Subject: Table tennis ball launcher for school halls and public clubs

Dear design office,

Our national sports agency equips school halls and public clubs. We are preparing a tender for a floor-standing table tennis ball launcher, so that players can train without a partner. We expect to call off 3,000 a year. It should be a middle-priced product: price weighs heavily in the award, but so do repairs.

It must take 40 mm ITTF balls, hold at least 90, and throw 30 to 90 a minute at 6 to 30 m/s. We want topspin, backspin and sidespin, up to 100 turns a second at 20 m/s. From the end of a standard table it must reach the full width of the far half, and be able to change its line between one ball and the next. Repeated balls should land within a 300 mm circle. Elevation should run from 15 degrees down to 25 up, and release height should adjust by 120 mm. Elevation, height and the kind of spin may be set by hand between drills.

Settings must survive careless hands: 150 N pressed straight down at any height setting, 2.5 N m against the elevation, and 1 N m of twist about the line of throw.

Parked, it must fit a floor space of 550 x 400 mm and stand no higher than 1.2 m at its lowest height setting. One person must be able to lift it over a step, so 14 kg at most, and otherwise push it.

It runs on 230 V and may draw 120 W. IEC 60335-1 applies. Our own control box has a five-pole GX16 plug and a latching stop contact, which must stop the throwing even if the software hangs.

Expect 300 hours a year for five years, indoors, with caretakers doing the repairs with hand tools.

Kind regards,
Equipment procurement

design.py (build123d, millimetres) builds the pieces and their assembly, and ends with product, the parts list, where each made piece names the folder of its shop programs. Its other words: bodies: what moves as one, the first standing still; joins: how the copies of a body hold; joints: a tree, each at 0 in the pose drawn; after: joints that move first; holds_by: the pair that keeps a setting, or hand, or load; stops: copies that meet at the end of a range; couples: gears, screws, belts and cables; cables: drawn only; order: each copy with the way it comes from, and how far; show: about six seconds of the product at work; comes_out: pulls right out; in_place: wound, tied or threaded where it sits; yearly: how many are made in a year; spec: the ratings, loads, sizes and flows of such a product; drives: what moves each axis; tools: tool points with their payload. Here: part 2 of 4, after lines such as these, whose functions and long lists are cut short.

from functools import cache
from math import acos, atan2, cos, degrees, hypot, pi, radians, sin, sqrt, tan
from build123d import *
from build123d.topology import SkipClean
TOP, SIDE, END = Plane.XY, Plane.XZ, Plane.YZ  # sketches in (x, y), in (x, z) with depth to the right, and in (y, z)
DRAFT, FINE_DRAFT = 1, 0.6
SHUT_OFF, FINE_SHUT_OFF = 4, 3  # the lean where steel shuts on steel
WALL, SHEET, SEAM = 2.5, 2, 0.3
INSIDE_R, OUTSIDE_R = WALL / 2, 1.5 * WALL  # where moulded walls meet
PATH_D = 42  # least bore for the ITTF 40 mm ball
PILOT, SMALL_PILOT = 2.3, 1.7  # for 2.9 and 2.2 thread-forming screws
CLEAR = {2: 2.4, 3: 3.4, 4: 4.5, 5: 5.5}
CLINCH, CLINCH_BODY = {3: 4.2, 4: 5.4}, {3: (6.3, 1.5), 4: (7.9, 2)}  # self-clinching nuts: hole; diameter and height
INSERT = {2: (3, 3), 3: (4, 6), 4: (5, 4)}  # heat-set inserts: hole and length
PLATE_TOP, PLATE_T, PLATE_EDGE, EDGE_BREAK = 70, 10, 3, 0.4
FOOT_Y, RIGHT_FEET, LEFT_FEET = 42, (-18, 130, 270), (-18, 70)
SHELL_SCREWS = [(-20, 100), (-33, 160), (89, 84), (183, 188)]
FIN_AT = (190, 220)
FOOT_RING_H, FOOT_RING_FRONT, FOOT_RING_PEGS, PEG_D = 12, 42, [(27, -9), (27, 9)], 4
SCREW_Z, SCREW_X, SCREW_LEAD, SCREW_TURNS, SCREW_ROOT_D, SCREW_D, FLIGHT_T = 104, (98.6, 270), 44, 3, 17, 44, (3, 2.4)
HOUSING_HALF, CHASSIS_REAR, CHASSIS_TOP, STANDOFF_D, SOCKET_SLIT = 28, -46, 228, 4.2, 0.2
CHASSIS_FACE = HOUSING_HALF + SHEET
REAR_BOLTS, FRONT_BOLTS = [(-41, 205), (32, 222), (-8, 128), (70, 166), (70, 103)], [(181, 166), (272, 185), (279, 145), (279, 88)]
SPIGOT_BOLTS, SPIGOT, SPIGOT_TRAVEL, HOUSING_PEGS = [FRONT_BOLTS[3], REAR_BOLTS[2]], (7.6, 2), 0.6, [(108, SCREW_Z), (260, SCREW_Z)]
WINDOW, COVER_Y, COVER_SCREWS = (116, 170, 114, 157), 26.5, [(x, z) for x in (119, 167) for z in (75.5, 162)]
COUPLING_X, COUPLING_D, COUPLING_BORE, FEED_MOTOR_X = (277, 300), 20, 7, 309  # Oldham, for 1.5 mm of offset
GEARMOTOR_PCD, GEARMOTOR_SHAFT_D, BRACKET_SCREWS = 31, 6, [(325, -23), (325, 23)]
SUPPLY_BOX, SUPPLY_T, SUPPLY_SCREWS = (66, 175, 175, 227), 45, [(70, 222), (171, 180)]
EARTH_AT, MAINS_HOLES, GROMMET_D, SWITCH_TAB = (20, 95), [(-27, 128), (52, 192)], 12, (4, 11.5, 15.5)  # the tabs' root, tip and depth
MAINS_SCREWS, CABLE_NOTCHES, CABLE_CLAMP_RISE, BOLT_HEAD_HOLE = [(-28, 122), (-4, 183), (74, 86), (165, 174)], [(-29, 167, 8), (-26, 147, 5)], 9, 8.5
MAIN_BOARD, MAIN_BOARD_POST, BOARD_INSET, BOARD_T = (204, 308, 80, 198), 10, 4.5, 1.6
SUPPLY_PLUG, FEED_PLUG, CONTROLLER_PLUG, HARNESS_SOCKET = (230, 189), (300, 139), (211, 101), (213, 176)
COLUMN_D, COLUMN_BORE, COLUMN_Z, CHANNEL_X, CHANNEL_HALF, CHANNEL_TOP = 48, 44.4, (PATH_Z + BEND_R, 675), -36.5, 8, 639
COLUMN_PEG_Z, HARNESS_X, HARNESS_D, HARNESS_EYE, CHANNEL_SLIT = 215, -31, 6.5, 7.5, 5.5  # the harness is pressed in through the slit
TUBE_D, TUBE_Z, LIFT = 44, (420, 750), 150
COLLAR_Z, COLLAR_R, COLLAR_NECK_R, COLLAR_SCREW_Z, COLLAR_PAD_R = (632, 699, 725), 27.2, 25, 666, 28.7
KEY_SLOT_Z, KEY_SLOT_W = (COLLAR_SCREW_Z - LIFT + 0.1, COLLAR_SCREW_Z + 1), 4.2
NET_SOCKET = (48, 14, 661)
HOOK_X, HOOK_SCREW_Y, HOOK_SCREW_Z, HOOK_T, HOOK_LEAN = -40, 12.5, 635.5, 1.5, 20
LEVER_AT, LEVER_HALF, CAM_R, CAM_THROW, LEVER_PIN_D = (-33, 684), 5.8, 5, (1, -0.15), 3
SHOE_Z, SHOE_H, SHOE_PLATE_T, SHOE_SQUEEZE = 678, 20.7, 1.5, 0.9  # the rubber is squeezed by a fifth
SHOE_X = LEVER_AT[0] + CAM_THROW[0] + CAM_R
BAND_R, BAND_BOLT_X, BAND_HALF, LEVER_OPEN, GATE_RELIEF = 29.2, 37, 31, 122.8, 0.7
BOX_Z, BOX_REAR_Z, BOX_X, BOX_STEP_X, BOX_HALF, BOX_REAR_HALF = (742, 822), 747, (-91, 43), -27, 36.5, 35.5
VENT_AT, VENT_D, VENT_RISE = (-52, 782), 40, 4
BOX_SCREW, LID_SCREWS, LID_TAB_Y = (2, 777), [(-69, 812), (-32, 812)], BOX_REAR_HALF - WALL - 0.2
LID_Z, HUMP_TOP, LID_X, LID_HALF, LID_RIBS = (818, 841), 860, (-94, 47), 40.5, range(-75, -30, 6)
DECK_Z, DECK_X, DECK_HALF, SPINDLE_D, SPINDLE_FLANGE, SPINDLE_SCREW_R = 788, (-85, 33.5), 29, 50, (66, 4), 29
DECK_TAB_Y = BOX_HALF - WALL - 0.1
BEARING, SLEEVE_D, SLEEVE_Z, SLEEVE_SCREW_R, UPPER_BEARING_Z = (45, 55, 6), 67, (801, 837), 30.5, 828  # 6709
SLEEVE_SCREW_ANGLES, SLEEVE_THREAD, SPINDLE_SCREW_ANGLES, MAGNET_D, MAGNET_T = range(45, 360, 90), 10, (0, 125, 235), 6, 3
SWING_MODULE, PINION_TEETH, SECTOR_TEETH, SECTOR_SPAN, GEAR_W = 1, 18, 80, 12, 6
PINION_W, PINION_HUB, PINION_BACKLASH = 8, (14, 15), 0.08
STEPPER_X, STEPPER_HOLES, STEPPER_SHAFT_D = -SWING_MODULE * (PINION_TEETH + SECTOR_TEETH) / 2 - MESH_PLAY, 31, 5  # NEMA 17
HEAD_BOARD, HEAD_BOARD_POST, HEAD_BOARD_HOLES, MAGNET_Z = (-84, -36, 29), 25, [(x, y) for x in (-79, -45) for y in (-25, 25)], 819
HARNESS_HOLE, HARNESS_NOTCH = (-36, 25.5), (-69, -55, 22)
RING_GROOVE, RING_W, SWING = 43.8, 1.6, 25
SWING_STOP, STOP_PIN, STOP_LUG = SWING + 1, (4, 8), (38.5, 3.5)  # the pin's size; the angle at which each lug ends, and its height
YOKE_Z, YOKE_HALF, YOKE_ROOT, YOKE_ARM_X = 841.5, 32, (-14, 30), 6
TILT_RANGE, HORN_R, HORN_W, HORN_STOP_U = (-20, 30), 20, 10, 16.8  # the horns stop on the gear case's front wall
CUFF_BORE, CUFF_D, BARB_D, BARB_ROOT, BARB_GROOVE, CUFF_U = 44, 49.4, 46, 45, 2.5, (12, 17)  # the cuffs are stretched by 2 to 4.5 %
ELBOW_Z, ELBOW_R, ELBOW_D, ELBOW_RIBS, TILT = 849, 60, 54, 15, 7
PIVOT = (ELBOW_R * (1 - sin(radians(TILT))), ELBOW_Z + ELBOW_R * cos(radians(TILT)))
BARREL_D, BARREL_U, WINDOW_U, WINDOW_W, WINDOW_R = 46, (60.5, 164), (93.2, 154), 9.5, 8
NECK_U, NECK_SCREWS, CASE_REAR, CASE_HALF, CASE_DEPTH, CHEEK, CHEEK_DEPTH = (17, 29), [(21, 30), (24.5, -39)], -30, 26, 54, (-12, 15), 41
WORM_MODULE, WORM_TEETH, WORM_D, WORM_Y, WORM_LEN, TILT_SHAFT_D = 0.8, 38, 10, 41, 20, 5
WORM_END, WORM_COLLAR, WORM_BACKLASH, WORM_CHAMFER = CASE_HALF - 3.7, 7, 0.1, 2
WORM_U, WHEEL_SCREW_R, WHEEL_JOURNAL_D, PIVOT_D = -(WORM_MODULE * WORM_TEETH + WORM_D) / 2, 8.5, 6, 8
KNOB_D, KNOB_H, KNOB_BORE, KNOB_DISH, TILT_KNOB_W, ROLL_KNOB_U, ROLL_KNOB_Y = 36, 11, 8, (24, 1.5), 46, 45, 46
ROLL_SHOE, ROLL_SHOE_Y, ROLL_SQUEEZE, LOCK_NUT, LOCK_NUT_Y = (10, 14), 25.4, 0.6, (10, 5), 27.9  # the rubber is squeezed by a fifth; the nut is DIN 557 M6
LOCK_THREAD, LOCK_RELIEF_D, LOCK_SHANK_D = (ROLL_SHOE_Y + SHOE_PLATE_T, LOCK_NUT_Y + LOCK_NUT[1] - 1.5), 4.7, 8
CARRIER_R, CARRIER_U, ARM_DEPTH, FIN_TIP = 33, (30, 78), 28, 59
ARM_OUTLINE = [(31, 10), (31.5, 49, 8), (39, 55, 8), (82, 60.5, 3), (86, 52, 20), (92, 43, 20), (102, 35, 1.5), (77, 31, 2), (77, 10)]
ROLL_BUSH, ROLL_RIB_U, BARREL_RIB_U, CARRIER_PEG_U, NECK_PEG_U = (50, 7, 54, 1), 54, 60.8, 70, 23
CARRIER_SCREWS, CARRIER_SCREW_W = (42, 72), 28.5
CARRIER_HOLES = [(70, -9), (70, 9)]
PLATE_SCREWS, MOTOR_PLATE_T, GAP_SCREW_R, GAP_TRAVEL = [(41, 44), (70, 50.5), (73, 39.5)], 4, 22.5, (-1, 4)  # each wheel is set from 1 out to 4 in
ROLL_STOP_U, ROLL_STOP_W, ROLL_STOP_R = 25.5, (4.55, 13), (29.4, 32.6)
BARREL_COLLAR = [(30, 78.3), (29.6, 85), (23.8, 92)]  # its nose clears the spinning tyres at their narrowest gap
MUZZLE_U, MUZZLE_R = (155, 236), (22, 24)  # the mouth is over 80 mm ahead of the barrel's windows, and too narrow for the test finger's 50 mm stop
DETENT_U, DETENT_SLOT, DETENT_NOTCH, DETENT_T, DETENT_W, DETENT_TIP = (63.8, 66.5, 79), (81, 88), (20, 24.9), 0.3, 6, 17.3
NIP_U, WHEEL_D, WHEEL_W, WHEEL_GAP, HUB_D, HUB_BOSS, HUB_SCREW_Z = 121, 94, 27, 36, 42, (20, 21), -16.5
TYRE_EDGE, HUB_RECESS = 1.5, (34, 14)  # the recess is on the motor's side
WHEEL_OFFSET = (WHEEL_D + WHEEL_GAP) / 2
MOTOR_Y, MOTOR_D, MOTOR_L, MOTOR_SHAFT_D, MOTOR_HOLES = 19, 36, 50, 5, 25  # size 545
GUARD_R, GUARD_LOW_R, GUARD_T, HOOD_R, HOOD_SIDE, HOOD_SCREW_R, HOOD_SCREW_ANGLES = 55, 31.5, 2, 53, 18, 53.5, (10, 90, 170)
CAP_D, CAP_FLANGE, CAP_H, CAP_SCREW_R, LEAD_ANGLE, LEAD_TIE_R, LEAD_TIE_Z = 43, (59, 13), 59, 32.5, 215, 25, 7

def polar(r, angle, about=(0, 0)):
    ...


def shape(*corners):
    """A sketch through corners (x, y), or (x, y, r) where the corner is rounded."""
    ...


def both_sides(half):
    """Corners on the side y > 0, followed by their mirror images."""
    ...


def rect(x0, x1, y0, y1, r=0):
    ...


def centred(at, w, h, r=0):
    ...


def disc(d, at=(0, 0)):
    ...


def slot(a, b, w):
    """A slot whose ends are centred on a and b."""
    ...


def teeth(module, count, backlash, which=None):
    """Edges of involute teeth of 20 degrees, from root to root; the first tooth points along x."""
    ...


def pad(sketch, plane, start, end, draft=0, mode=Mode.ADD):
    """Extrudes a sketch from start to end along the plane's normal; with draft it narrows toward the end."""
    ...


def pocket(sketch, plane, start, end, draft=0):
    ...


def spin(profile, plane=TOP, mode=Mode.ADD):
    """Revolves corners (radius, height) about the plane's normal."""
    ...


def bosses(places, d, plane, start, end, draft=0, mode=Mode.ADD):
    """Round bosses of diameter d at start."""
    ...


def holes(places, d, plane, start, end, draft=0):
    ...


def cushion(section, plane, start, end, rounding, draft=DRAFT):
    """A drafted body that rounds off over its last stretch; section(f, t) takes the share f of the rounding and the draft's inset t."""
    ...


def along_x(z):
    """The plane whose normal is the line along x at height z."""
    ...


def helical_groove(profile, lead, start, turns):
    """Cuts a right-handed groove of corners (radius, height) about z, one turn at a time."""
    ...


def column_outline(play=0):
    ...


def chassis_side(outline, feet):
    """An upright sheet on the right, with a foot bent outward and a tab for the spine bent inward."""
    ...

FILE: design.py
def make_right_chassis():
    low, ear = PLATE_TOP + 2 * SHEET, REAR_BOLTS[0][0] - 6.2
    with BuildPart() as side:
        add(chassis_side([(CHASSIS_REAR, low), (286, low), (286, 194, 8), (197, 194, 4), (197, CHASSIS_TOP, 4), (ear, CHASSIS_TOP, 4), (ear, 196), (CHASSIS_REAR, 190)], RIGHT_FEET))
        pocket(rect(120, 250, 88, 154, 10), SIDE, 0, 31)
        (x0, z0), (x1, z1) = HOUSING_PEGS
        pocket(disc(PEG_D, (x0, z0)) + slot((x1 - 0.5, z1), (x1 + 0.5, z1), PEG_D), SIDE, 0, 31)
        holes(REAR_BOLTS + FRONT_BOLTS + [EARTH_AT], CLINCH[4], SIDE, 0, 31)
        holes(SUPPLY_SCREWS + [FIN_AT], CLINCH[3], SIDE, 0, 31)
        holes(SHELL_SCREWS, CLEAR[3], SIDE, 0, 31)
        holes(MAINS_HOLES, GROMMET_D, SIDE, 0, 31)
    return side.part


def make_left_chassis():
    low = PLATE_TOP + 2 * SHEET
    with BuildPart() as side:
        add(chassis_side([(CHASSIS_REAR, low), (82, low), (82, 172, 6), (42, CHASSIS_TOP, 6), (CHASSIS_REAR, CHASSIS_TOP, 4)], LEFT_FEET))
        holes(REAR_BOLTS, CLEAR[4], SIDE, 0, 31)
        holes(MAINS_SCREWS[:3], CLINCH[3], SIDE, 0, 31)
        holes(SHELL_SCREWS[:1], 11, SIDE, 0, 31)  # for the driver
        pocket(rect(-39, -16, 140, 186, 8), SIDE, 0, 31)  # for the driver and the harness
        mirror(about=SIDE, mode=Mode.REPLACE)
    return side.part


def mains_cover_outline():
    rear, low, top, front = CHASSIS_REAR + 2, PLATE_TOP + 6, CHASSIS_TOP + 4, SUPPLY_BOX[1]
    step = WINDOW[0] - 5, COVER_SCREWS[1][1] + 6
    notches = [c for x, z, w in CABLE_NOTCHES for c in ((rear, z + w / 2), (x + w / 2, z + w / 2, w / 2 - 0.5), (x + w / 2, z - w / 2, w / 2 - 0.5), (rear, z - w / 2))]
    return [(rear, low, 3), (step[0], low, 3), (*step, 1), (front, step[1], 3), (front, top, 3), (rear + 12, top, 3), (rear + 12, 194, 3), (rear, 194, 3), *notches]


def make_mains_cover():
    """With the chassis, the feed housing and its cover it shuts the 230 V wiring off from the room behind the door."""
    with BuildPart() as cover:
        pad(shape(*mains_cover_outline()), SIDE, -CHASSIS_FACE, -CHASSIS_FACE - SHEET)
        holes(REAR_BOLTS[1:], BOLT_HEAD_HOLE, SIDE, 0, -40)
        holes(MAINS_SCREWS, CLEAR[3], SIDE, 0, -40)
    return cover.part


def make_motor_bracket():
    x, half = FEED_MOTOR_X - SHEET, BRACKET_SCREWS[1][1] + 4.5
    with BuildPart() as bracket:
        pad(bent_strip([(x, SCREW_Z + 30), (x, PLATE_TOP), (BRACKET_SCREWS[0][0] + 8, PLATE_TOP)], SHEET, SHEET), SIDE, -half, half)
        pad(shape(*((y, z, *r) for z, y, *r in both_sides([(PLATE_TOP, half), (PLATE_TOP + 14, half, 10), (SCREW_Z + 22, 16, 14)]))), END, x, x + 40, mode=Mode.INTERSECT)
        holes([(0, SCREW_Z)], 12.2, END, x, x + SHEET)
        holes(gearmotor_screws(SCREW_Z), CLEAR[3], END, x, x + SHEET)
        holes(BRACKET_SCREWS, CLEAR[4], TOP, PLATE_TOP, PLATE_TOP + SHEET)
    return bracket.part


def gearmotor_screws(z=0):
    return [polar(GEARMOTOR_PCD / 2, a, (0, z)) for a in (90, 210, 330)]


def main_board_holes():
    x0, x1, z0, z1 = MAIN_BOARD
    return [(x, z) for x in (x0 + BOARD_INSET, x1 - BOARD_INSET) for z in (z0 + BOARD_INSET, z1 - BOARD_INSET)]


def make_board_plate():
    """Its arm reaches back to the middle bolt and carries the harness's clamp."""
    (x0, x1, z0, z1), (x, z), bolt = MAIN_BOARD, MAINS_SCREWS[3], FRONT_BOLTS[0]
    arm = [(x0 - 2, z + 6.5, 3), (x - 6.5, z + 6.5, 3), (x - 6.5, z - 6.5, 3), (bolt[0] - 6.5, z - 6.5, 1), (bolt[0] - 6.5, bolt[1] - 7, 4), (x0 - 2, bolt[1] - 7, 4)]
    with BuildPart() as plate:
        pad(shape((x0 - 2, z0 - 2, 4), (x1 + 2, z0 - 2, 4), (x1 + 2, z1 + 2, 4), (x0 - 2, z1 + 2, 4), *arm), SIDE, -HOUSING_HALF, -CHASSIS_FACE)
        pocket(rect(x0 + 12, x1 - 44, z0 + 12, z1 - 12, 8), SIDE, 0, -40)
        holes(FRONT_BOLTS, CLEAR[4], SIDE, 0, -40)
        holes([*main_board_holes(), (x, z)], STANDOFF_D, SIDE, 0, -40)
    return plate.part


def make_main_board():
    x0, x1, z0, z1 = MAIN_BOARD
    with BuildPart() as board:
        pad(centred((0, 0), x1 - x0, z1 - z0, 2), TOP, 0, BOARD_T)
        holes([(x - (x0 + x1) / 2, z - (z0 + z1) / 2) for x, z in main_board_holes()], 3.2, TOP, 0, BOARD_T)
        x, z = HARNESS_SOCKET
        holes([((x0 + x1) / 2 - x + 3.66, z - (z0 + z1) / 2 + way * 5.35) for way in (-1, 1)], 3, TOP, 0, BOARD_T)  # for the pegs of the Micro-Fit socket
    return board.part


# ---------------------------------------------------------------- Column and height clamp

def column_section():
    return column_outline() - disc(COLUMN_BORE) - (rect(CHANNEL_X + 1.5, 0, 1.5 - CHANNEL_HALF, CHANNEL_HALF - 1.5, 2.5) - disc(COLUMN_D)) - centred((CHANNEL_X, 0), 4, CHANNEL_SLIT)


def make_column():
    with BuildPart() as column:
        pad(column_section(), TOP, *COLUMN_Z)
        pocket(rect(-50, -COLUMN_D / 2 - 0.1, -20, 20), TOP, CHANNEL_TOP, COLUMN_Z[1])
        holes([(0, COLLAR_SCREW_Z), (0, COLUMN_PEG_Z)], PEG_D + 0.2, SIDE, -30, 30)
        holes([(0, COLLAR_SCREW_Z)], PEG_D + 0.2, END, 0, 30)
    return column.part


def make_inner_tube():
    r = TUBE_D / 2
    with BuildPart() as tube:
        spin([(r - 0.3, TUBE_Z[0]), (r, TUBE_Z[0]), (r, TUBE_Z[1]), (PATH_D / 2, TUBE_Z[1]), (PATH_D / 2, TUBE_Z[0] + 2)])  # the lead-in lets the balls pass
        pocket(slot(*((0, z) for z in KEY_SLOT_Z), KEY_SLOT_W), SIDE, 0, -30)  # the key screw runs here
    return tube.part


def shoe_slit(mode=Mode.SUBTRACT):
    """Takes the shoe, and lets the collar's neck close. It opens toward the rear."""
    pad(shape(*both_sides([(-60, LEVER_HALF + 0.65), (-15, LEVER_HALF + 0.15)])), TOP, SHOE_Z, COLLAR_Z[2] + 5, mode=mode)


def harness_slit(mode=Mode.SUBTRACT):
    """The harness is laid into the collar here, and the hook closes it."""
    pad(slot((HARNESS_X, 0), (HOOK_X, 0), HARNESS_EYE + 0.8), TOP, COLLAR_Z[0], CHANNEL_TOP + WALL, FINE_SHUT_OFF, mode)


def make_collar():
    """Sits on the column's top: net socket in front, lever ears and hook arm behind."""
    low, shoulder, top = COLLAR_Z
    front, half, socket_top = NET_SOCKET
    swirl = [(5, 3), (-11, 19, 6), (8, 31, 12), (8, 53, 14), (-6, 59), (5, 45, 9), (-16, 21, 9), (-6, 6, 12)]
    with BuildPart() as relief:
        pad(shape(*((x, low + z, *r) for x, z, *r in swirl)), SIDE, -30, 30)
        bosses([(0, 0)], 2 * COLLAR_R + 1.2, TOP, low, shoulder, FINE_DRAFT, Mode.INTERSECT)
    with BuildPart() as collar:
        bosses([(0, 0)], 2 * COLLAR_R, TOP, low, shoulder, FINE_DRAFT)
        add(relief.part)
        bosses([(0, 0)], 2 * COLLAR_NECK_R, TOP, shoulder, top, FINE_DRAFT)
        pad(rect(15, front, -half, half, 3), TOP, low, socket_top, DRAFT)
        pocket(rect(COLLAR_R + 0.5, front - 3.2, 3 - half, half - 3, 1.5), TOP, low, socket_top, DRAFT)
        pad(rect(HOOK_X, -15, -HOOK_SCREW_Y - 3, HOOK_SCREW_Y + 3, 2), TOP, low, CHANNEL_TOP + WALL, FINE_DRAFT)
        pad(rect(-4.5, 4.5, socket_top - 1, COLLAR_SCREW_Z) + disc(9, (0, COLLAR_SCREW_Z)), END, 24, COLLAR_PAD_R)
        for way in (-1, 1):
            bosses([(0, COLLAR_SCREW_Z)], 10.5, SIDE, way * 24, way * COLLAR_PAD_R, 3)
            pad(shape((-20, SHOE_Z + 0.2), (LEVER_AT[0] - 5, LEVER_AT[1] - 5, 4), (LEVER_AT[0] - 5, LEVER_AT[1] + 5, 4), (-20, LEVER_AT[1] + 12)), SIDE, way * LEVER_HALF, way * (LEVER_HALF + 3.2))
        holes([(0, 0)], COLUMN_D + 1, TOP, low, COLUMN_Z[1], FINE_DRAFT)
        pocket(rect(-COLUMN_D / 2 - 0.7, 0, -CHANNEL_HALF - 0.7, CHANNEL_HALF + 0.7), TOP, low, COLUMN_Z[1], FINE_DRAFT)
        pocket(rect(CHANNEL_X - 0.4, -20, -CHANNEL_HALF - 0.4, CHANNEL_HALF + 0.4, 4), TOP, low, CHANNEL_TOP, FINE_DRAFT)
        holes([(0, 0)], TUBE_D + 1.2, TOP, COLUMN_Z[1], top, 0.55)
        shoe_slit()
        harness_slit()
        holes([(0, COLLAR_SCREW_Z)], INSERT[4][0], SIDE, -30, 30)
        holes([(0, COLLAR_SCREW_Z)], INSERT[4][0], END, 0, 30)
        holes([LEVER_AT], LEVER_PIN_D, SIDE, -12, 12)
        holes([(way * HOOK_SCREW_Y, HOOK_SCREW_Z) for way in (-1, 1)], PILOT, END, HOOK_X, HOOK_X + 15)
    return collar.part


def band_pockets(grow=0, mode=Mode.SUBTRACT):
    """The lugs are cored out from below."""
    nose, low, top = BAND_BOLT_X + 9.5 + grow, COLLAR_Z[1] - 1, COLLAR_Z[2] - 3.5 + grow
    outline = [(28.5 - grow, 4.5 - grow), (nose, 4.5 - grow), (nose, 28 + grow), (11 - grow, 27.9 + grow), (11 - grow, 25.2 - grow), (21.5 - grow, 18.5 - grow)]
    with BuildPart() as rooms:
        for way in (-1, 1):
            pad(shape(*((x, way * y, 0.6) for x, y in outline)), TOP, low, top, FINE_DRAFT)
        pad(shape((0, low), (nose + 0.1, low), (nose - 0.3, top, 9), (0, top)), SIDE, -40, 40, mode=Mode.INTERSECT)
    add(rooms.part, mode=mode)


def make_clamp_band():
    _, low, top = COLLAR_Z
    mid, r = (low + top) / 2, (top - low) / 2 - 0.5
    with BuildPart() as lugs:
        for end in (low, top):
            pad(shape(*both_sides([(-12, 24), (-2, BAND_R + 0.5, 15), (28, BAND_HALF, 20), (BAND_BOLT_X + r + 1, BAND_HALF, 3)])), TOP, mid, end, FINE_DRAFT)
        pad(shape((-14, mid - 1), (BAND_BOLT_X - 4, mid - r, 20), (BAND_BOLT_X + r, mid - r, r - 0.5), (BAND_BOLT_X + r, mid + r, r - 0.5), (-14, mid + r)), SIDE, -40, 40, mode=Mode.INTERSECT)
    with BuildPart() as band:
        add(lugs.part)
        spin([(0, low), (BAND_R - 0.2, low, 1), (BAND_R, mid), (BAND_R - 0.2, top, 1), (0, top)])
        spin([(0, low), (COLLAR_NECK_R, low), (COLLAR_NECK_R - 0.14, mid), (COLLAR_NECK_R, top), (0, top)], mode=Mode.SUBTRACT)
        band_pockets()
        for way in (-1, 1):  # ribs that back the bolt's head
            pad(Pos(BAND_BOLT_X, mid) * shape((way * 3.1, -4.5), (way * 5, -4.5), (way * 5.3, r - 2.5), (way * 2.9, r - 2.5)), SIDE, 4, BAND_HALF - 2)
        pocket(shape((-1.2, low), (1.2, low), (1, mid), (1.2, top), (-1.2, top), (-1, mid)), END, 0, 60)
        holes([(BAND_BOLT_X, mid)], CLEAR[5], SIDE, -40, 40)
    return band.part


def make_lock_lever():
    """An eccentric that goes just past centre as the handle comes home on the band; built about its pin."""
    home, gate = -BAND_R - LEVER_AT[0], BAND_Z - LEVER_AT[1]
    relief = [(home, gate + 3), (home - GATE_RELIEF, gate + 2), (home - GATE_RELIEF, gate - 2), (home, gate - 3)]  # over the band's gate
    handle = [(-3.5, 1), (-8, 17, 20), (-7.5, 42, 4), (home, 42, 2), *relief, (home, 16, 8), (3.5, 3)]
    with BuildPart() as lever:
        pad(shape(*handle), SIDE, LEVER_HALF, -LEVER_HALF, FINE_DRAFT)
        bosses([CAM_THROW], 2 * CAM_R + 0.12, SIDE, LEVER_HALF, -LEVER_HALF, FINE_DRAFT)
        pad(rect(-6.5, -2.9, 28, 41, 1.2), SIDE, 0, -44, FINE_DRAFT)  # thumb tab
        pocket(shape((-2.6, 7, 1), (-5.4, 18, 10), (-5, 39.5, 1.5), (home - 2.4, 39.5, 1), (1.2, 7, 1)), SIDE, LEVER_HALF, WALL - LEVER_HALF, DRAFT)
        holes([(0, 0)], LEVER_PIN_D + 0.2, SIDE, -LEVER_HALF, LEVER_HALF)
    return lever.part


def make_shoe_plate():
    """Spreads the eccentric's force over the shoe."""
    with BuildPart() as plate:
        pad(rect(-LEVER_HALF, LEVER_HALF, 0, SHOE_H, 0.5), TOP, 0, SHOE_PLATE_T)
    return plate.part


def make_lock_shoe():
    with BuildPart() as shoe:
        pad(rect(SHOE_X + SHOE_PLATE_T, -15, -LEVER_HALF, LEVER_HALF) - disc(TUBE_D - 2 * SHOE_SQUEEZE), TOP, 0, SHOE_H)
    return shoe.part


def bent_strip(corners, t, r):
    """The section of a sheet of thickness t that lies to the left of corners, with inside radius r."""
    points = [Vector(*c) for c in corners]
    ways = [(b - a).normalized() for a, b in zip(points, points[1:])]
    near, far = [], []
    for k, p in enumerate(points):
        a, b = ways[max(k - 1, 0)], ways[min(k, len(ways) - 1)]
        q, turn = p + Vector(-a.Y - b.Y, a.X + b.X) * (t / (1 + a.dot(b))), a.cross(b).Z
        near.append((p.X, p.Y, (r + t * (turn > 0)) * (abs(turn) > 1e-6)))
        far.append((q.X, q.Y, (r + t * (turn < 0)) * (abs(turn) > 1e-6)))
    return shape(*near, *far[::-1])


def make_controller_hook():
    knee = (0, 11)
    with BuildPart() as hook:
        pad(bent_strip([(0, -13), knee, polar(20, 90 + HOOK_LEAN, knee)], HOOK_T, HOOK_T), SIDE, -17, 17)
        fillet(hook.edges().filter_by(lambda e: abs(e.length - HOOK_T) < 1e-3 and e.geom_type == GeomType.LINE and abs(e.center().Z - knee[1]) > 10), 4)
        holes([(way * HOOK_SCREW_Y, 0) for way in (-1, 1)], CLEAR[3], END, -5, 5)
    return hook.part


# ---------------------------------------------------------------- Swing unit

def box_body(wall=0, draft=DRAFT):
    """The right half of the swing box as two rounded bodies: the motor's bay behind, the spindle's in front."""
    top, edge = BOX_Z[1] + 8, 6 - wall
    rear = lambda f, t: shape((BOX_X[0] + (e := wall + t + f * edge) - 0.4, top), (BOX_X[0] + 3.5 + e, BOX_REAR_Z + e, 15 - e), (0, BOX_REAR_Z + e), (0, top))
    return cushion(rear, SIDE, -3, BOX_REAR_HALF - wall, 9 - wall, draft), box_front(wall, draft)


def box_front(wall, draft=DRAFT):
    def section(f, t):
        e = wall + t + f * (4 - wall)
        return shape((BOX_STEP_X + e, BOX_Z[1] + 7), (BOX_STEP_X + e, BOX_Z[0] + e, 2), (BOX_X[1] - wall - t - f * (20 - wall), BOX_Z[0] + e, 4 - wall / 2), (BOX_X[1] - wall - t - f * (20 - wall), BOX_Z[1] + 7))
    return cushion(section, SIDE, -2.5, BOX_HALF - wall, 17 - wall, draft)


def vent_dome(wall=0, mode=Mode.ADD):
    r = (VENT_D**2 / 4 + VENT_RISE**2) / (2 * VENT_RISE)
    crown = BOX_REAR_HALF + VENT_RISE
    cap = Solid.make_sphere(r - wall, Plane((VENT_AT[0], r - crown, VENT_AT[1]), (1, 0, 0), (0, -1, 0)), 65, 90)
    add(cap, mode=mode)


def box_half():
    crease = Face(Wire([Edge.make_three_point_arc((-22, 749), (10, 772), (46, 816)), *Wire.make_polygon([(46, 816), (46, 835), (-22, 835), (-22, 749)], close=False).edges()]))
    with BuildPart() as facet:
        add(box_front(-1))
        pad(crease, SIDE, 0, 45, mode=Mode.INTERSECT)
    with BuildPart() as half:
        add(box_body())
        add(facet.part)
        vent_dome()
        add(box_body(WALL), mode=Mode.SUBTRACT)
        vent_dome(WALL, Mode.SUBTRACT)
        pad(rect(-100, 60, BOX_Z[0] - 5, BOX_Z[1] + 0.2), SIDE, 0, 45, FINE_DRAFT, Mode.INTERSECT)
        for angle in range(0, 360, 60):
            pocket(slot(polar(7, angle, VENT_AT), polar(14, angle, VENT_AT), 2.2), SIDE, 45, 30)
        holes([(0, 0)], SPINDLE_D + 0.6, TOP, BOX_Z[0] - 5, BOX_Z[0] + 10)
        holes([BOX_SCREW], CLEAR[3], SIDE, 30, 45)
        holes(LID_SCREWS, CLEAR[2], SIDE, 30, 45)
    return half.part


def make_right_box():
    return box_half()

def harness_slot():
    """The harness is laid in from the seam."""
    (x, y), r = HARNESS_HOLE, HARNESS_EYE / 2
    mouth = r + (y + r + 1) * tan(radians(FINE_SHUT_OFF))
    return shape((x - mouth, -1), (x + mouth, -1), (x + r, y + r, r - 0.1), (x - r, y + r, r - 0.1))


def make_left_box():
    with BuildPart() as half:
        add(box_half())
        mirror(about=SIDE, mode=Mode.REPLACE)
        pocket(harness_slot(), TOP, BOX_Z[0], BOX_REAR_Z + 9)
    return half.part


def lid_body(wall=0):
    """The lid's low front and its hump over the junction board."""
    def low(f, t):
        e = wall + t + f * (4 - wall)
        return shape(*both_sides([(LID_X[0] + e, LID_HALF - e, 10.5 - e), (LID_X[1] - e, LID_HALF - e, 21 - e)]))

    def hump(f, t):
        e = wall + 0.5 + t + f * (5 - wall)
        return shape(*both_sides([(LID_X[0] + e + 11 * f, LID_HALF - e, 11 - e / 2), (-16 - 2.15 * e, LID_HALF - e, 1.5), (-38.5 - e, 15 + 0.35 * e, 22)]))
    return cushion(low, TOP, LID_Z[0] - wall, LID_Z[1] - wall, 5 - wall), cushion(hump, TOP, LID_Z[0] + 5 - 3 * wall, HUMP_TOP - wall, 14 - wall)


def make_box_lid():
    with BuildPart() as tabs:  # for the screws
        for way in (-1, 1):
            for x, z in LID_SCREWS:
                pad(centred((x, way * (LID_TAB_Y - 1.6)), 7, 4), TOP, HUMP_TOP - 1.5, z - 4, 0.5)
    with BuildPart() as inside:
        add(lid_body(WALL / 2))
        pad(rect(*LID_X, -LID_HALF, LID_HALF), TOP, LID_Z[0] - 15, LID_Z[0] + 5)
    with BuildPart() as lid:
        add(lid_body())
        for way in (-1, 1):
            lean = Vector(0, -way * tan(radians(DRAFT)), 1)
            add([Solid.make_cylinder(2, 40, Plane((x, way * (LID_HALF + 0.6), LID_Z[0] + 7), (1, 0, 0), lean)) for x in LID_RIBS], mode=Mode.SUBTRACT)
        add(lid_body(WALL - 0.2), mode=Mode.SUBTRACT)
        add(tabs.part & inside.part)
        holes([(0, 0)], SLEEVE_D + 2, TOP, LID_Z[1] - 8, LID_Z[1] + 0.5)
        pocket(rect(30, 42, -4.5, 4.5, 2), TOP, LID_Z[1] - 8, LID_Z[1] + 1)  # the wheel motors' leads
        holes(LID_SCREWS, INSERT[2][0], SIDE, -BOX_REAR_HALF, BOX_REAR_HALF)
    return lid.part


def make_yoke():
    """Each arm runs back as a low flange, which takes the head's moment to the rear screws. Two horns on the right arm end the tilt."""
    x0, x1 = YOKE_ROOT
    arm = shape((x0, YOKE_Z), (x1, YOKE_Z), (x1, YOKE_Z + 14, 30), (x1 + 10, YOKE_Z + 37, 30), (*polar(15, -20, PIVOT), 11), (*polar(17, 80, PIVOT), 11),
                (YOKE_ARM_X + 16, YOKE_Z + 52, 40), (YOKE_ARM_X, YOKE_Z + 14, 10), (x0, YOKE_Z + 11, 3)) + disc(25.6, PIVOT)
    outer, top, lead = YOKE_HALF + SHEET, PIVOT[1] + HORN_R + HORN_W, degrees(acos((HORN_STOP_U - HORN_W / 2) / HORN_R))
    with BuildPart() as outline:
        pad(arm, SIDE, -40, 40)
        for angle in (TILT_RANGE[0] - lead, TILT_RANGE[1] + lead):
            pad(slot(PIVOT, polar(HORN_R, angle, PIVOT), HORN_W), SIDE, 0, 40)
    with BuildPart() as yoke:
        pad(bent_strip([(-outer, top), (-outer, YOKE_Z), (outer, YOKE_Z), (outer, top)], SHEET, SHEET), END, x0, 80)
        add(outline.part, mode=Mode.INTERSECT)
        pad(disc(SLEEVE_D + 3) & centred((0, 0), 80, 58), TOP, YOKE_Z, YOKE_Z + SHEET)
        holes([(0, 0)], BARB_D + 0.4, TOP, YOKE_Z, YOKE_Z + SHEET)
        holes(sleeve_screws(), CLEAR[3], TOP, YOKE_Z, YOKE_Z + SHEET)
        holes([PIVOT], WHEEL_JOURNAL_D + 0.1, SIDE, 0, 40)
        holes([polar(WHEEL_SCREW_R, TILT + a, PIVOT) for a in (45, 225)], CLINCH[3], SIDE, 0, 40)
        holes([PIVOT], CLINCH[4], SIDE, 0, -40)
    return yoke.part


def make_spindle():
    """Socket on the inner tube, flange for the deck, and hollow journal for two 6709 bearings: k5 under the lower one, a sliding g6 above it."""
    low, top, r, journal, ring_z = COLLAR_Z[2], SLEEVE_Z[1] + 0.5, SPINDLE_D / 2, BEARING[0] / 2 - 0.01, UPPER_BEARING_Z + BEARING[2]
    seat, seat_top = BEARING[0] / 2 + 0.005, SLEEVE_Z[0] + BEARING[2]
    flange, z0, z1, socket = SPINDLE_FLANGE[0] / 2, DECK_Z + SHEET, DECK_Z + SHEET + SPINDLE_FLANGE[1], TUBE_D / 2 + 0.05
    with BuildPart() as spindle:
        spin([(socket + 0.5, low), (r - 0.5, low), (r, low + 0.5), (r, z0), (flange, z0), (flange, z1), (24, z1), (24, SLEEVE_Z[0]), (seat, SLEEVE_Z[0]), (seat, seat_top),
              (journal, seat_top + 1), (journal, ring_z), (RING_GROOVE / 2, ring_z), (RING_GROOVE / 2, ring_z + RING_W), (journal, ring_z + RING_W), (journal, top - 0.5), (journal - 0.5, top),
              (PATH_D / 2, top), (PATH_D / 2, TUBE_Z[1]), (socket, TUBE_Z[1]), (socket, low + 0.5)])
        holes([polar(SPINDLE_SCREW_R, a) for a in SPINDLE_SCREW_ANGLES], 3, TOP, z0, z1)
        holes([(-SPINDLE_SCREW_R, 0)], STOP_PIN[0], TOP, z0, z1)
    return spindle.part


def make_bearing_spacer():
    """Stands between the inner rings, so that the press bears on them and not on the balls."""
    bore, r, length = BEARING[0] / 2 + 0.1, BEARING[1] / 2 - 1.7, UPPER_BEARING_Z - SLEEVE_Z[0] - BEARING[2]
    with BuildPart() as spacer:
        spin([(bore + 0.4, 0), (24, 0), (r, 2), (r, length - 2), (24, length), (bore, length), (bore, 0.4)])
    return spacer.part


def stepper_screws(x=0):
    return [polar(STEPPER_HOLES / sqrt(2), a, (x, 0)) for a in range(45, 360, 90)]


def harness_notches(z0, z1):
    x0, x1, y = HARNESS_NOTCH
    for way in (-1, 1):
        pocket(rect(x0, x1, way * y, way * 40, 2), TOP, z0, z1)


def make_deck():
    half, top = DECK_TAB_Y, DECK_Z + SHEET
    with BuildPart() as deck:
        pad(shape(*both_sides([(DECK_X[0], DECK_HALF + 0.9, 4), (18, DECK_HALF + 0.9, 4), (DECK_X[1], 12, 8)])), TOP, DECK_Z, top)
        pad(bent_strip([(half, BOX_SCREW[1] - 6), (half, top), (-half, top), (-half, BOX_SCREW[1] - 6)], SHEET, SHEET), END, BOX_SCREW[0] - 9, BOX_SCREW[0] + 9)
        harness_notches(DECK_Z, top)
        pocket(disc(SPINDLE_D + 0.2) + slot((0, 0), (-SPINDLE_SCREW_R, 0), STOP_PIN[0] + 0.5), TOP, DECK_Z, top)
        holes([(STEPPER_X, 0)], 22.2, TOP, DECK_Z, top)
        holes([*stepper_screws(STEPPER_X), *(polar(SPINDLE_SCREW_R, a) for a in SPINDLE_SCREW_ANGLES)], CLEAR[3], TOP, DECK_Z, top)
        holes(HEAD_BOARD_HOLES, STANDOFF_D, TOP, DECK_Z, top)
        holes([BOX_SCREW], CLINCH[3], SIDE, -40, 40)
    return deck.part


def sleeve_screws():
    return [polar(SLEEVE_SCREW_R, a) for a in SLEEVE_SCREW_ANGLES]


def make_sleeve():
    (low, top), r, seat = SLEEVE_Z, SLEEVE_D / 2, BEARING[1] / 2
    with BuildPart() as sleeve:
        spin([(seat + 0.4, low), (r, low), (r, top), (seat + 0.4, top), (seat, top - 0.4), (seat, UPPER_BEARING_Z), (seat - 1.3, UPPER_BEARING_Z), (seat - 1.3, low + BEARING[2]), (seat, low + BEARING[2]), (seat, low + 0.4)])
        holes(sleeve_screws(), 3, TOP, low, low + SLEEVE_THREAD)
        holes(sleeve_screws(), 3, TOP, top, top - SLEEVE_THREAD)
        spin([(0, -r - 1), (MAGNET_D / 2 + 0.05, -r - 1), (MAGNET_D / 2 + 0.05, MAGNET_T - r), (0, MAGNET_T + 0.3 * MAGNET_D - r)], along_x(MAGNET_Z), Mode.SUBTRACT)
    return sleeve.part


def make_sector():
    """A ring under the sleeve that keeps the lower bearing in. Just past the swing's range one of its two lugs meets the pin in the spindle's flange."""
    top, span = SLEEVE_Z[0], [(SECTOR_TEETH - SECTOR_SPAN + 1) / 2 + k for k in range(SECTOR_SPAN)]
    flanks = Wire(teeth(SWING_MODULE, SECTOR_TEETH, 0.12, span)[:-1])
    ends, ring = [flanks.start_point(), flanks.end_point()], disc(SLEEVE_D - 0.2) - disc(BEARING[1] - 2.8)
    with BuildPart() as sector:
        pad(Face(Wire([*flanks.edges(), *(Edge.make_line(p, (0, 0)) for p in ends)])), TOP, top - GEAR_W, top)
        holes([(0, 0)], SLEEVE_D + 5, TOP, top - GEAR_W, top - 3)
        bosses([(0, 0)], SLEEVE_D, TOP, top - 3, top)
        for way in (-1, 1):
            lug = ring & shape((0, 0), polar(50, 180 + way * (SWING_STOP + 2)), polar(50, 180 + way * STOP_LUG[0]))
            pad(lug - disc(STOP_PIN[0] + 0.1, polar(SPINDLE_SCREW_R, 180 + way * SWING_STOP)), TOP, top - 3, top - 3 - STOP_LUG[1])
        holes([(0, 0)], BEARING[1] - 3, TOP, top - 3, top)
        holes(sleeve_screws(), CLEAR[3], TOP, top - 3, top)
    return sector.part


def make_pinion():
    hub, top = PINION_HUB
    with BuildPart() as pinion:
        pad(Face(Wire(teeth(SWING_MODULE, PINION_TEETH, PINION_BACKLASH))), TOP, 0, PINION_W)
        bosses([(0, 0)], hub, TOP, PINION_W, top)
        holes([(0, 0)], STEPPER_SHAFT_D, TOP, 0, top)
        holes([(0, (PINION_W + top) / 2)], 3, END, 0, -hub)
    return pinion.part


def make_hose_spigot():
    """Caps the sleeve, keeps the upper bearing in, centres the yoke and holds the elbow's cuff on a barb."""
    low, r, seat, barb, neck = SLEEVE_Z[1], SLEEVE_D / 2 + 0.4, BEARING[1] / 2 - 0.1, BARB_D / 2, BARB_ROOT / 2
    z0, z1 = YOKE_Z + SHEET, YOKE_Z + SHEET + BARB_GROOVE
    with BuildPart() as spigot:
        spin([(PATH_D / 2, low + 1), (25.8, low + 1), (25.8, low - 2.9), (seat, low - 2.9), (seat, low), (r, low), (r, YOKE_Z), (barb, YOKE_Z),
              (barb, z0), (neck, z0), (neck, z1), (barb, z1), (barb, z1 + 0.5), (CUFF_BORE / 2 - 0.1, ELBOW_Z), (PATH_D / 2, ELBOW_Z)])
        holes(sleeve_screws(), CLEAR[3], TOP, low, YOKE_Z)
    return spigot.part


def make_head_board():
    x0, x1, half = HEAD_BOARD
    with BuildPart() as board:
        pad(rect(x0, x1, -half, half, 2), TOP, 0, BOARD_T)
        harness_notches(0, BOARD_T)
        holes(HEAD_BOARD_HOLES, 3.2, TOP, 0, BOARD_T)
    return board.part


# ---------------------------------------------------------------- Head

def neck_half(rear, half, depth, corner, nose=0):
    """Half of the clamp on the roll tube, with a case that reaches back round the yoke's arm; built on the right."""
    u0, u1 = NECK_U
    r, rim = BARREL_D / 2, YOKE_HALF + SHEET + 0.6
    with BuildPart() as neck:
        pad(rect(rear - 0.5, u0 + 3.6, -half, half, corner), SIDE, SEAM, depth, FINE_DRAFT)
        fillet(neck.edges().group_by(Axis.Y)[0], 2)
        if nose:
            pad(shape((rear - 5, 5), (rear - 5, -depth - 0.05), (u0 + 3.1, -depth - 0.05, nose), (u0 + 4.2, 5)), TOP, -half - 1, half + 1, mode=Mode.INTERSECT)
        pocket(rect(rear + 2.5, u0 + 0.2, 3 - half, half - 3, 1.9), SIDE, SEAM, depth - 3, FINE_DRAFT)
        fillet(neck.edges(Select.LAST).group_by(Axis.Y)[0], INSIDE_R)
        pocket(rect(rear - 5, u0 - 3.6, -40, 40), SIDE, 0, rim, FINE_DRAFT)
        pocket(rect(rear - 5, u0 + 0.25, -40, 40), SIDE, 0, 27, FINE_DRAFT)
        spin([(0, u0 + 0.4), (r + 3, u0 + 0.5), (r + 3, u1 - 2.8), (r + 6, u1 - 2.6), (r + 6, u1 - 0.2), (r + 3, u1), (0, u1)], END)
        for u, w in NECK_SCREWS:
            pad(slot((u, w), (u, w / abs(w) * r), 8), SIDE, SEAM, 4.5, DRAFT)
        holes([(0, 0)], BARREL_D, END, 0, u1)
        bosses([(NECK_PEG_U, 0)], PEG_D, SIDE, r + 1, r - 1.6)  # keys the roll tube
        pocket(rect(-50, 50, -60, 60), SIDE, SEAM, -40)
    return neck.part


def make_right_neck():
    with BuildPart() as neck:
        add(neck_half(CASE_REAR, CASE_HALF, CASE_DEPTH, 3, 6))
        bosses([(0, 0)], 10.4, SIDE, CASE_DEPTH - 2, WORM_Y + GEAR_W / 2 + 0.3, DRAFT)
        holes([(0, 0)], WHEEL_JOURNAL_D + 0.15, SIDE, WORM_Y, CASE_DEPTH - 2)
        holes([(WORM_U, -WORM_Y)], TILT_SHAFT_D + 0.1, TOP, -40, 40)
        holes(NECK_SCREWS, CLEAR[3], SIDE, 0, 10)
    return neck.part


def make_left_neck():
    with BuildPart() as neck:
        add(neck_half(*CHEEK, CHEEK_DEPTH, 4))
        bosses([(0, 0)], 14, SIDE, CHEEK_DEPTH - 1, YOKE_HALF + SHEET + 0.3, DRAFT)
        holes([(0, 0)], PIVOT_D + 0.15, SIDE, YOKE_HALF, CHEEK_DEPTH)
        bosses(NECK_SCREWS, 6.6, SIDE, 4, 9, DRAFT)
        holes(NECK_SCREWS, PILOT + 0.1, SIDE, 9, 0, FINE_DRAFT)
        mirror(about=SIDE, mode=Mode.REPLACE)
    return neck.part


def make_knob():
    r = KNOB_D / 2
    with BuildPart() as knob:  # knurled rim
        spin([(0, KNOB_BORE), (2.5, KNOB_BORE), (2.5, 0), (r - 1.5, 0), (r, 1.5), (r, KNOB_H - 1.5), (r - 1.5, KNOB_H),
              (KNOB_DISH[0] / 2, KNOB_H), (KNOB_DISH[0] / 2, KNOB_H - KNOB_DISH[1]), (0, KNOB_H - KNOB_DISH[1])])
    return knob.part


def make_barrel():
    u0, u1 = BARREL_U
    with BuildPart() as barrel:
        spin([(PATH_D / 2 + 0.6, u0), (BARREL_D / 2, u0), (BARREL_D / 2, u1 - 0.5), (BARREL_D / 2 - 0.5, u1), (PATH_D / 2 + 0.6, u1), (PATH_D / 2, u1 - 0.6), (PATH_D / 2, u0 + 0.6)], END)
        for way in (-1, 1):
            pocket(rect(*WINDOW_U, way * WINDOW_W, way * 40, WINDOW_R), SIDE, -30, 30)
        pocket(slot(*((u, 0) for u in DETENT_SLOT), DETENT_W + 2), TOP, 0, 30)
        holes([(DETENT_U[1], 0)], 2, TOP, 0, 30)
        holes([(CARRIER_PEG_U, 0)], PEG_D + 0.1, SIDE, -30, 30)
    return barrel.part


def make_barrel_collar():
    (r0, u0), (r1, u1), (r2, u2) = BARREL_COLLAR
    with BuildPart() as collar:
        spin([(r0 - WALL, u0), (r0, u0), (r1, u1, 3), (r2, u2), (BARREL_D / 2 + 0.03, u2), (BARREL_D / 2 + 0.03, u2 - 2), (r1 - WALL, u1 - 1)])
    return collar.part


def make_muzzle():
    """Glued over the barrel's end. It keeps fingers off the tyres, and widens so that the ball doesn't rub."""
    (u0, u1), (r0, r1), seat = MUZZLE_U, MUZZLE_R, BARREL_D / 2 + 0.03
    with BuildPart() as muzzle:
        spin([(seat, u0), (seat + 2, u0), (r1 + 2, u1, 1), (r1, u1), (r0, BARREL_U[1]), (seat, BARREL_U[1])])
    return muzzle.part


def carrier_body(wall=0):
    """Hub and motor arm of the right half as one solid, or the room inside a wall."""
    u0, u1 = CARRIER_U
    arm = shape(*ARM_OUTLINE)
    with BuildPart() as body:
        pad(Face(arm.outer_wire().offset_2d(-wall, Kind.INTERSECTION)) if wall else arm, SIDE, -1, ARM_DEPTH - wall, 1.5)
        spin([(0, u0 + wall), (22, u0 + wall), (CARRIER_R - wall, u0 + wall + 0.5, 3 - wall), (CARRIER_R - wall, u1 - wall - 0.5, 3 - wall), (22, u1 - wall), (0, u1 - wall)], END)
    return body.part


def wheel_room(mode=Mode.SUBTRACT):
    bosses([(NIP_U, WHEEL_OFFSET)], WHEEL_D + 7.8, SIDE, -1, MOTOR_Y, SHUT_OFF, mode)


def carrier_half(up):
    """The right half: a deep arm for its own motor above, and below a fin that closes the other half's arm."""
    u0, u1 = CARRIER_U
    uppers, lowers = ([(u, way * CARRIER_SCREW_W) for u in CARRIER_SCREWS] for way in (1, -1))
    with BuildPart() as room:
        add(carrier_body(WALL))
        for u in (ROLL_RIB_U, BARREL_RIB_U):
            pocket(rect(u - 0.1, u + WALL + 0.1, -CARRIER_R, CARRIER_R - 3), SIDE, CARRIER_R, -1, 0.5)
        holes(uppers, 7.8, SIDE, CARRIER_R, -1, FINE_DRAFT)
        holes(lowers, 9.6, SIDE, CARRIER_R, -1, FINE_DRAFT)
        holes(PLATE_SCREWS, 8.3, SIDE, ARM_DEPTH, MOTOR_Y, DRAFT)
        holes([(CARRIER_PEG_U, 0)], PEG_D + 0.3, SIDE, CARRIER_R, BARREL_D / 2 - 1.6, 0.8)
    with BuildPart() as stop:  # meets the neck's lower ear
        spin([(ROLL_STOP_R[0], ROLL_STOP_U), (ROLL_STOP_R[1], ROLL_STOP_U), (ROLL_STOP_R[1], u0 + 2), (20, u0 + 2), (20, u0), (ROLL_STOP_R[0], u0)], END)
        pad(rect(0, u1, *(up * w for w in ROLL_STOP_W)), SIDE, 0, 40, mode=Mode.INTERSECT)
    with BuildPart() as half:
        add(carrier_body())
        pad(shape(*((c[0], -c[1], *c[2:]) for c in ARM_OUTLINE)) - disc(WHEEL_D + 6, (NIP_U, -WHEEL_OFFSET)), SIDE, 0, WALL)
        pocket(rect(u0, u1, -80, -FIN_TIP), SIDE, 0, WALL)  # land for the gate
        spin([(0, u1 - 1), (27.4, u1 - 1), (27.4, u1 + 3), (25, u1 + 3), (25, u1), (0, u1)], END)  # spigot for the collar
        add(room.part, mode=Mode.SUBTRACT)
        add(stop.part)
        wheel_room()
        for u in (u0, ROLL_RIB_U):
            holes([(0, 0)], ROLL_BUSH[0], END, u - 1, u + WALL + 1.5)
        holes([(0, 0)], BARREL_D, END, BARREL_RIB_U - 1, CARRIER_PEG_U - 4)
        spin([(0, CARRIER_PEG_U + 4), (BARREL_D / 2, CARRIER_PEG_U + 4), (BARREL_D / 2, u1 - 1.2), (25.2, u1 + 0.3), (25.2, u1 + 4), (0, u1 + 4)], END, Mode.SUBTRACT)
        pocket(rect(u1 - 4, u1 + 1, *(up * w for w in DETENT_NOTCH)), SIDE, -1, DETENT_W / 2 + 0.5, DRAFT)  # the detent passes here, on top of the barrel in both halves
        holes(uppers, PILOT + 0.2, SIDE, 0, ARM_DEPTH - WALL, 0.5)
        holes(PLATE_SCREWS, INSERT[3][0], SIDE, MOTOR_Y, MOTOR_Y + INSERT[3][1] + 1)
        holes(lowers, CLEAR[3], SIDE, 0, 4)
        holes(lowers, 6.4, SIDE, 25, 3, FINE_DRAFT)
        for u, w in lowers:  # each well is opened where the wall beside it would run out to nothing
            pocket(rect(u - 2.6, u + 2.6, -CARRIER_R - 1, w), SIDE, 25, 5, FINE_DRAFT)
        pocket(rect(0, 120, -80, 80), SIDE, 0, -40)
    return half.part


def make_right_carrier():
    with BuildPart() as half:
        add(carrier_half(1))
        holes(CARRIER_HOLES, 3, SIDE, CARRIER_R, CARRIER_R - 5)
    return half.part


def make_left_carrier():
    """The right half's shape with a boss for the roll lock's shoe and nut; it is turned over about the barrel."""
    at, (long, wide), (flats, thick) = (ROLL_KNOB_U, 0), ROLL_SHOE, LOCK_NUT
    with BuildPart() as half:
        add(carrier_half(-1))
        pad(centred(at, long + 4.6, wide + 4.6, 2), SIDE, CARRIER_R - 1.5, ROLL_SHOE_Y - 0.1, DRAFT)
        bosses([at], 18.4, SIDE, CARRIER_R - 2, CARRIER_R + 2.5, 3)
        pocket(centred(at, long + 0.3, wide + 0.3), SIDE, ROLL_SHOE_Y - 0.1, LOCK_NUT_Y, 0.5)
        pocket(centred(at, flats + 0.2, flats + 0.2), SIDE, LOCK_NUT_Y, LOCK_NUT_Y + thick, 0.5)
        holes([at], LOCK_SHANK_D + 0.5, SIDE, LOCK_NUT_Y, CARRIER_R + 2.5)
    return half.part


def make_roll_shoe():
    """x is the distance from the barrel's axis."""
    long, wide = ROLL_SHOE
    with BuildPart() as shoe:
        pad(rect(15, ROLL_SHOE_Y, -wide / 2, wide / 2) - disc(BARREL_D - 2 * ROLL_SQUEEZE), TOP, -long / 2, long / 2)
    return shoe.part


def make_roll_shoe_plate():
    with BuildPart() as plate:
        pad(centred((0, 0), *ROLL_SHOE, 0.5), TOP, 0, SHOE_PLATE_T)
    return plate.part


def cap_screws():
    return [polar(CAP_SCREW_R, a) for a in (0, 180)]


def hood_screws():
    return [polar(HOOD_SCREW_R, a) for a in HOOD_SCREW_ANGLES]


def half_disc(r, below=0):
    return disc(2 * r) & rect(-r - 1, r + 1, -below, r + 1)


def gap_screws():
    return [polar(GAP_SCREW_R, a) for a in (0, 180)]


def make_guard():
    """It carries the motor, and slides on the motor plate to set the wheels' gap; the two screws lie under the motor cap."""
    with BuildPart() as guard:
        pad(half_disc(GUARD_R) + disc(2 * GUARD_LOW_R), TOP, 0, GUARD_T)
        bosses(hood_screws(), 6, TOP, 0, GUARD_T)
        bosses(cap_screws(), 10, TOP, 0, GUARD_T)
        for x, _ in gap_screws():
            pocket(slot(*((x, y) for y in GAP_TRAVEL), CLEAR[4]), TOP, 0, GUARD_T)
        holes([(0, 0)], 13.2, TOP, 0, GUARD_T)  # the motor's pilot
        holes(motor_screws(), CLEAR[3], TOP, 0, GUARD_T)
        holes(hood_screws(), CLEAR[2], TOP, 0, GUARD_T)
        holes(cap_screws(), CLINCH[3], TOP, 0, GUARD_T)
    return guard.part


def hood_zone():
    """The hood covers the outer half of the wheel."""
    pad(rect(-60, 60, 0, 60), TOP, 0, -MOTOR_Y - HOOD_SIDE, FINE_SHUT_OFF, Mode.INTERSECT)


def make_hood():
    """Smoked half shell over the wheel; it hangs from the guard at z = 0."""
    depth = MOTOR_Y + HOOD_SIDE
    with BuildPart() as hood:
        spin([(HOOD_R, 0), (HOOD_R - 0.5, -depth, 3), (HUB_BOSS[0] / 2 + 1.5, -depth), (HUB_BOSS[0] / 2 + 1.5, 2 - depth), (HOOD_R - 2.5, 2 - depth, 1), (HOOD_R - 2, 0)])
        hood_zone()
        bosses(hood_screws(), 5, TOP, 0, -6, DRAFT)
        bosses([polar(HOOD_R - 0.3, a) for a in HOOD_SCREW_ANGLES], 3, TOP, -6, 4 - depth, DRAFT)  # ribs
        holes(hood_screws(), SMALL_PILOT, TOP, 0, -6)
    return hood.part


def cap_profile(wall=0):
    r, (flange_d, flange_h) = CAP_D / 2 - wall, CAP_FLANGE
    return [(0, 0), (flange_d / 2 - wall, 0), (flange_d / 2 - wall - 0.5, flange_h - wall, 4 - wall), (r, flange_h + 1 - wall, 1), (r - 0.6, CAP_H - 3 - wall, 5 - wall), (9, CAP_H - wall, 30), (0, CAP_H - wall)]


def lead_groove():
    """The lead's two cores run up inside the cap to the motor's end bell."""
    return Rot(Z=LEAD_ANGLE) * rect(MOTOR_D / 2 - 3, CAP_D / 2 - 1.2, -2.8, 2.8, 1)


def lead_notch(mode=Mode.SUBTRACT):
    """The lead leaves the cap here."""
    pad(slot(polar(25, LEAD_ANGLE), polar(33, LEAD_ANGLE), 4.6), TOP, 0, 10.5, FINE_SHUT_OFF, mode)


def make_motor_cap():
    with BuildPart() as cap:
        spin(cap_profile())
        pad(slot(*cap_screws(), 7.5), TOP, 0, WALL)
        spin(cap_profile(1.8), mode=Mode.SUBTRACT)
        pocket(lead_groove(), TOP, 0, MOTOR_L + 2, FINE_DRAFT)
        for angle in range(30, 390, 60):
            pocket(slot(polar(5.5, angle), polar(11.5, angle), 1.8), TOP, CAP_H - 8, CAP_H + 1)
        lead_notch()
        holes(cap_screws(), CLEAR[3], TOP, 0, WALL)
    return cap.part


def make_wheel_hub():
    """Rim, recess toward the motor (+z), and boss with the set screw."""
    r, half, (boss_d, boss_y), (recess_d, deep) = HUB_D / 2, WHEEL_W / 2, HUB_BOSS, HUB_RECESS
    with BuildPart() as hub:
        spin([(0, half - deep), (recess_d / 2, half - deep), (recess_d / 2, half), (r, half), (r, -half), (boss_d / 2, -half), (boss_d / 2, 2 - boss_y), (boss_d / 2 - 2, -boss_y), (0, -boss_y)])
        holes([(0, 0)], MOTOR_SHAFT_D, TOP, -boss_y, half)
        holes([(0, HUB_SCREW_Z)], 3, END, 0, boss_d)
    return hub.part


def make_tyre():
    """Microcellular polyurethane of 0.35 g/cm3: it gives to the ball, and grows only 1.5 mm at 10,000 rpm."""
    r, half = WHEEL_D / 2, WHEEL_W / 2
    with BuildPart() as tyre:
        spin([(HUB_D / 2, -half), (r, -half, TYRE_EDGE), (r, half, TYRE_EDGE), (HUB_D / 2, half)])
    return tyre.part


def wheel_screws():
    return [polar(WHEEL_SCREW_R, a) for a in (45, 225)]


def make_worm_wheel():
    """Fixed to the yoke's right arm; its journal carries the gear case. z is the depth to the right."""
    arm, z0, z1 = YOKE_HALF + SHEET, WORM_Y - GEAR_W / 2, WORM_Y + GEAR_W / 2
    r = WHEEL_JOURNAL_D / 2
    with BuildPart() as wheel:
        spin([(0, YOKE_HALF), (r - 0.4, YOKE_HALF), (r, YOKE_HALF + 0.4), (r, arm), (12, arm), (12, z1), (r, z1), (r, CASE_DEPTH - 3), (r - 0.5, CASE_DEPTH - 2.5), (0, CASE_DEPTH - 2.5)])
        pad(Face(Wire(teeth(WORM_MODULE, WORM_TEETH, WORM_BACKLASH))), TOP, z0, z1)
        holes(wheel_screws(), CLEAR[3], TOP, arm, z1)
    return wheel.part


def worm_gap(r):
    """Half the width of the worm's groove at radius r."""
    return pi * WORM_MODULE / 4 + WORM_BACKLASH / 2 + (r - WORM_D / 2) * tan(radians(20))


def make_worm():
    tip, root, half, lead = WORM_D / 2 + WORM_MODULE, WORM_D / 2 - 1.25 * WORM_MODULE, WORM_LEN / 2, pi * WORM_MODULE
    with BuildPart() as worm:
        spin([(0, -half), (root - 0.1, -half), (tip, WORM_CHAMFER - half), (tip, half - WORM_CHAMFER), (root - 0.1, half), (0, half)])
        helical_groove([(r, way * worm_gap(r)) for r, way in ((root, -1), (tip + 0.2, -1), (tip + 0.2, 1), (root, 1))], lead, -5 * lead, 10)
        for way in (-1, 1):
            bosses([(0, 0)], 2 * root - 0.2, TOP, way * half, way * WORM_END)
        bosses([(0, 0)], 2 * tip, TOP, WORM_END - WORM_COLLAR, WORM_END)
        holes([(0, 0)], TILT_SHAFT_D, TOP, -WORM_END, WORM_END)
        holes([(0, WORM_END - WORM_COLLAR / 2)], 3, SIDE, 0, -10)
    return worm.part


def knob_seat(top):
    """The knurled end of a shaft that is pressed into a knob."""
    r = TILT_SHAFT_D / 2 + 0.025
    return [(r, top - KNOB_BORE), (r, top - 1), (r - 0.5, top - 0.5), (0, top - 0.5)]


def make_tilt_shaft():
    r, low, top = TILT_SHAFT_D / 2 - 0.01, 0.5 - CASE_HALF, TILT_KNOB_W + KNOB_BORE
    with BuildPart() as shaft:
        spin([(0, low), (r - 0.4, low), (r, low + 0.4), (r, top - KNOB_BORE), *knob_seat(top)])
    return shaft.part


def make_lock_stud():
    """M6 stud; its shoulder seats on the nut once the shoe is squeezed, so the carrier never takes more than the rubber's 250 N. z is the distance from the barrel's axis."""
    (tip, end), seat, top, r = LOCK_THREAD, LOCK_NUT_Y + LOCK_NUT[1], ROLL_KNOB_Y + KNOB_BORE, LOCK_SHANK_D / 2
    with BuildPart() as stud:
        spin([(0, tip), (2.4, tip), (3, tip + 0.6), (3, end), (LOCK_RELIEF_D / 2, end), (LOCK_RELIEF_D / 2, seat), (r, seat), (r, ROLL_KNOB_Y), *knob_seat(top)])
    return stud.part


def make_pivot_bush():
    with BuildPart() as bush:
        spin([(2.1, 0), (PIVOT_D / 2, 0), (PIVOT_D / 2, CHEEK_DEPTH - YOKE_HALF - SHEET - 0.4), (PIVOT_D / 2 - 0.4, CHEEK_DEPTH - YOKE_HALF - SHEET), (2.1, CHEEK_DEPTH - YOKE_HALF - SHEET)])
    return bush.part


def make_roll_tube():
    r, bore, flange, end = BARREL_D / 2, PATH_D / 2, ROLL_RIB_U + WALL + ROLL_BUSH[3] + 0.3, BARREL_U[0] - 0.5
    mouth, a, b = CUFF_U[0], CUFF_U[1] - BARB_GROOVE, CUFF_U[1]
    with BuildPart() as tube:
        spin([(bore + 0.6, mouth), (CUFF_BORE / 2, mouth), (r, a - 0.5), (r, a), (BARB_ROOT / 2, a), (BARB_ROOT / 2, b), (r, b), (r, flange), (r + 3, flange), (r + 3, end), (bore, end), (bore, mouth + 2)])
        holes([(0, NECK_PEG_U)], PEG_D + 0.1, SIDE, -30, 30)
    return tube.part


def make_roll_bush():
    d, length, flange_d, flange_t = ROLL_BUSH
    r = BARREL_D / 2 + 0.05
    with BuildPart() as bush:
        spin([(r, 0), (flange_d / 2, 0), (flange_d / 2, flange_t), (d / 2, flange_t), (d / 2, length), (r + 0.4, length), (r, length - 0.4)])
    return bush.part


def detent_corners():
    r = BARREL_D / 2
    return [(DETENT_U[0], r), (DETENT_U[2], r), (DETENT_U[2] + 7, DETENT_TIP - 0.3), (DETENT_U[2] + 10, r - 3.4)]


def make_detent():
    """Holds the leading ball back from the wheels until the queue pushes it past."""
    with BuildPart() as leaf:
        pad(bent_strip(detent_corners(), DETENT_T, 4 * DETENT_T), SIDE, -DETENT_W / 2, DETENT_W / 2)
        holes([(DETENT_U[1], 0)], 2.2, TOP, 0, 30)
    return leaf.part


def motor_screws():
    return [polar(MOTOR_HOLES / 2, a) for a in (90, 270)]
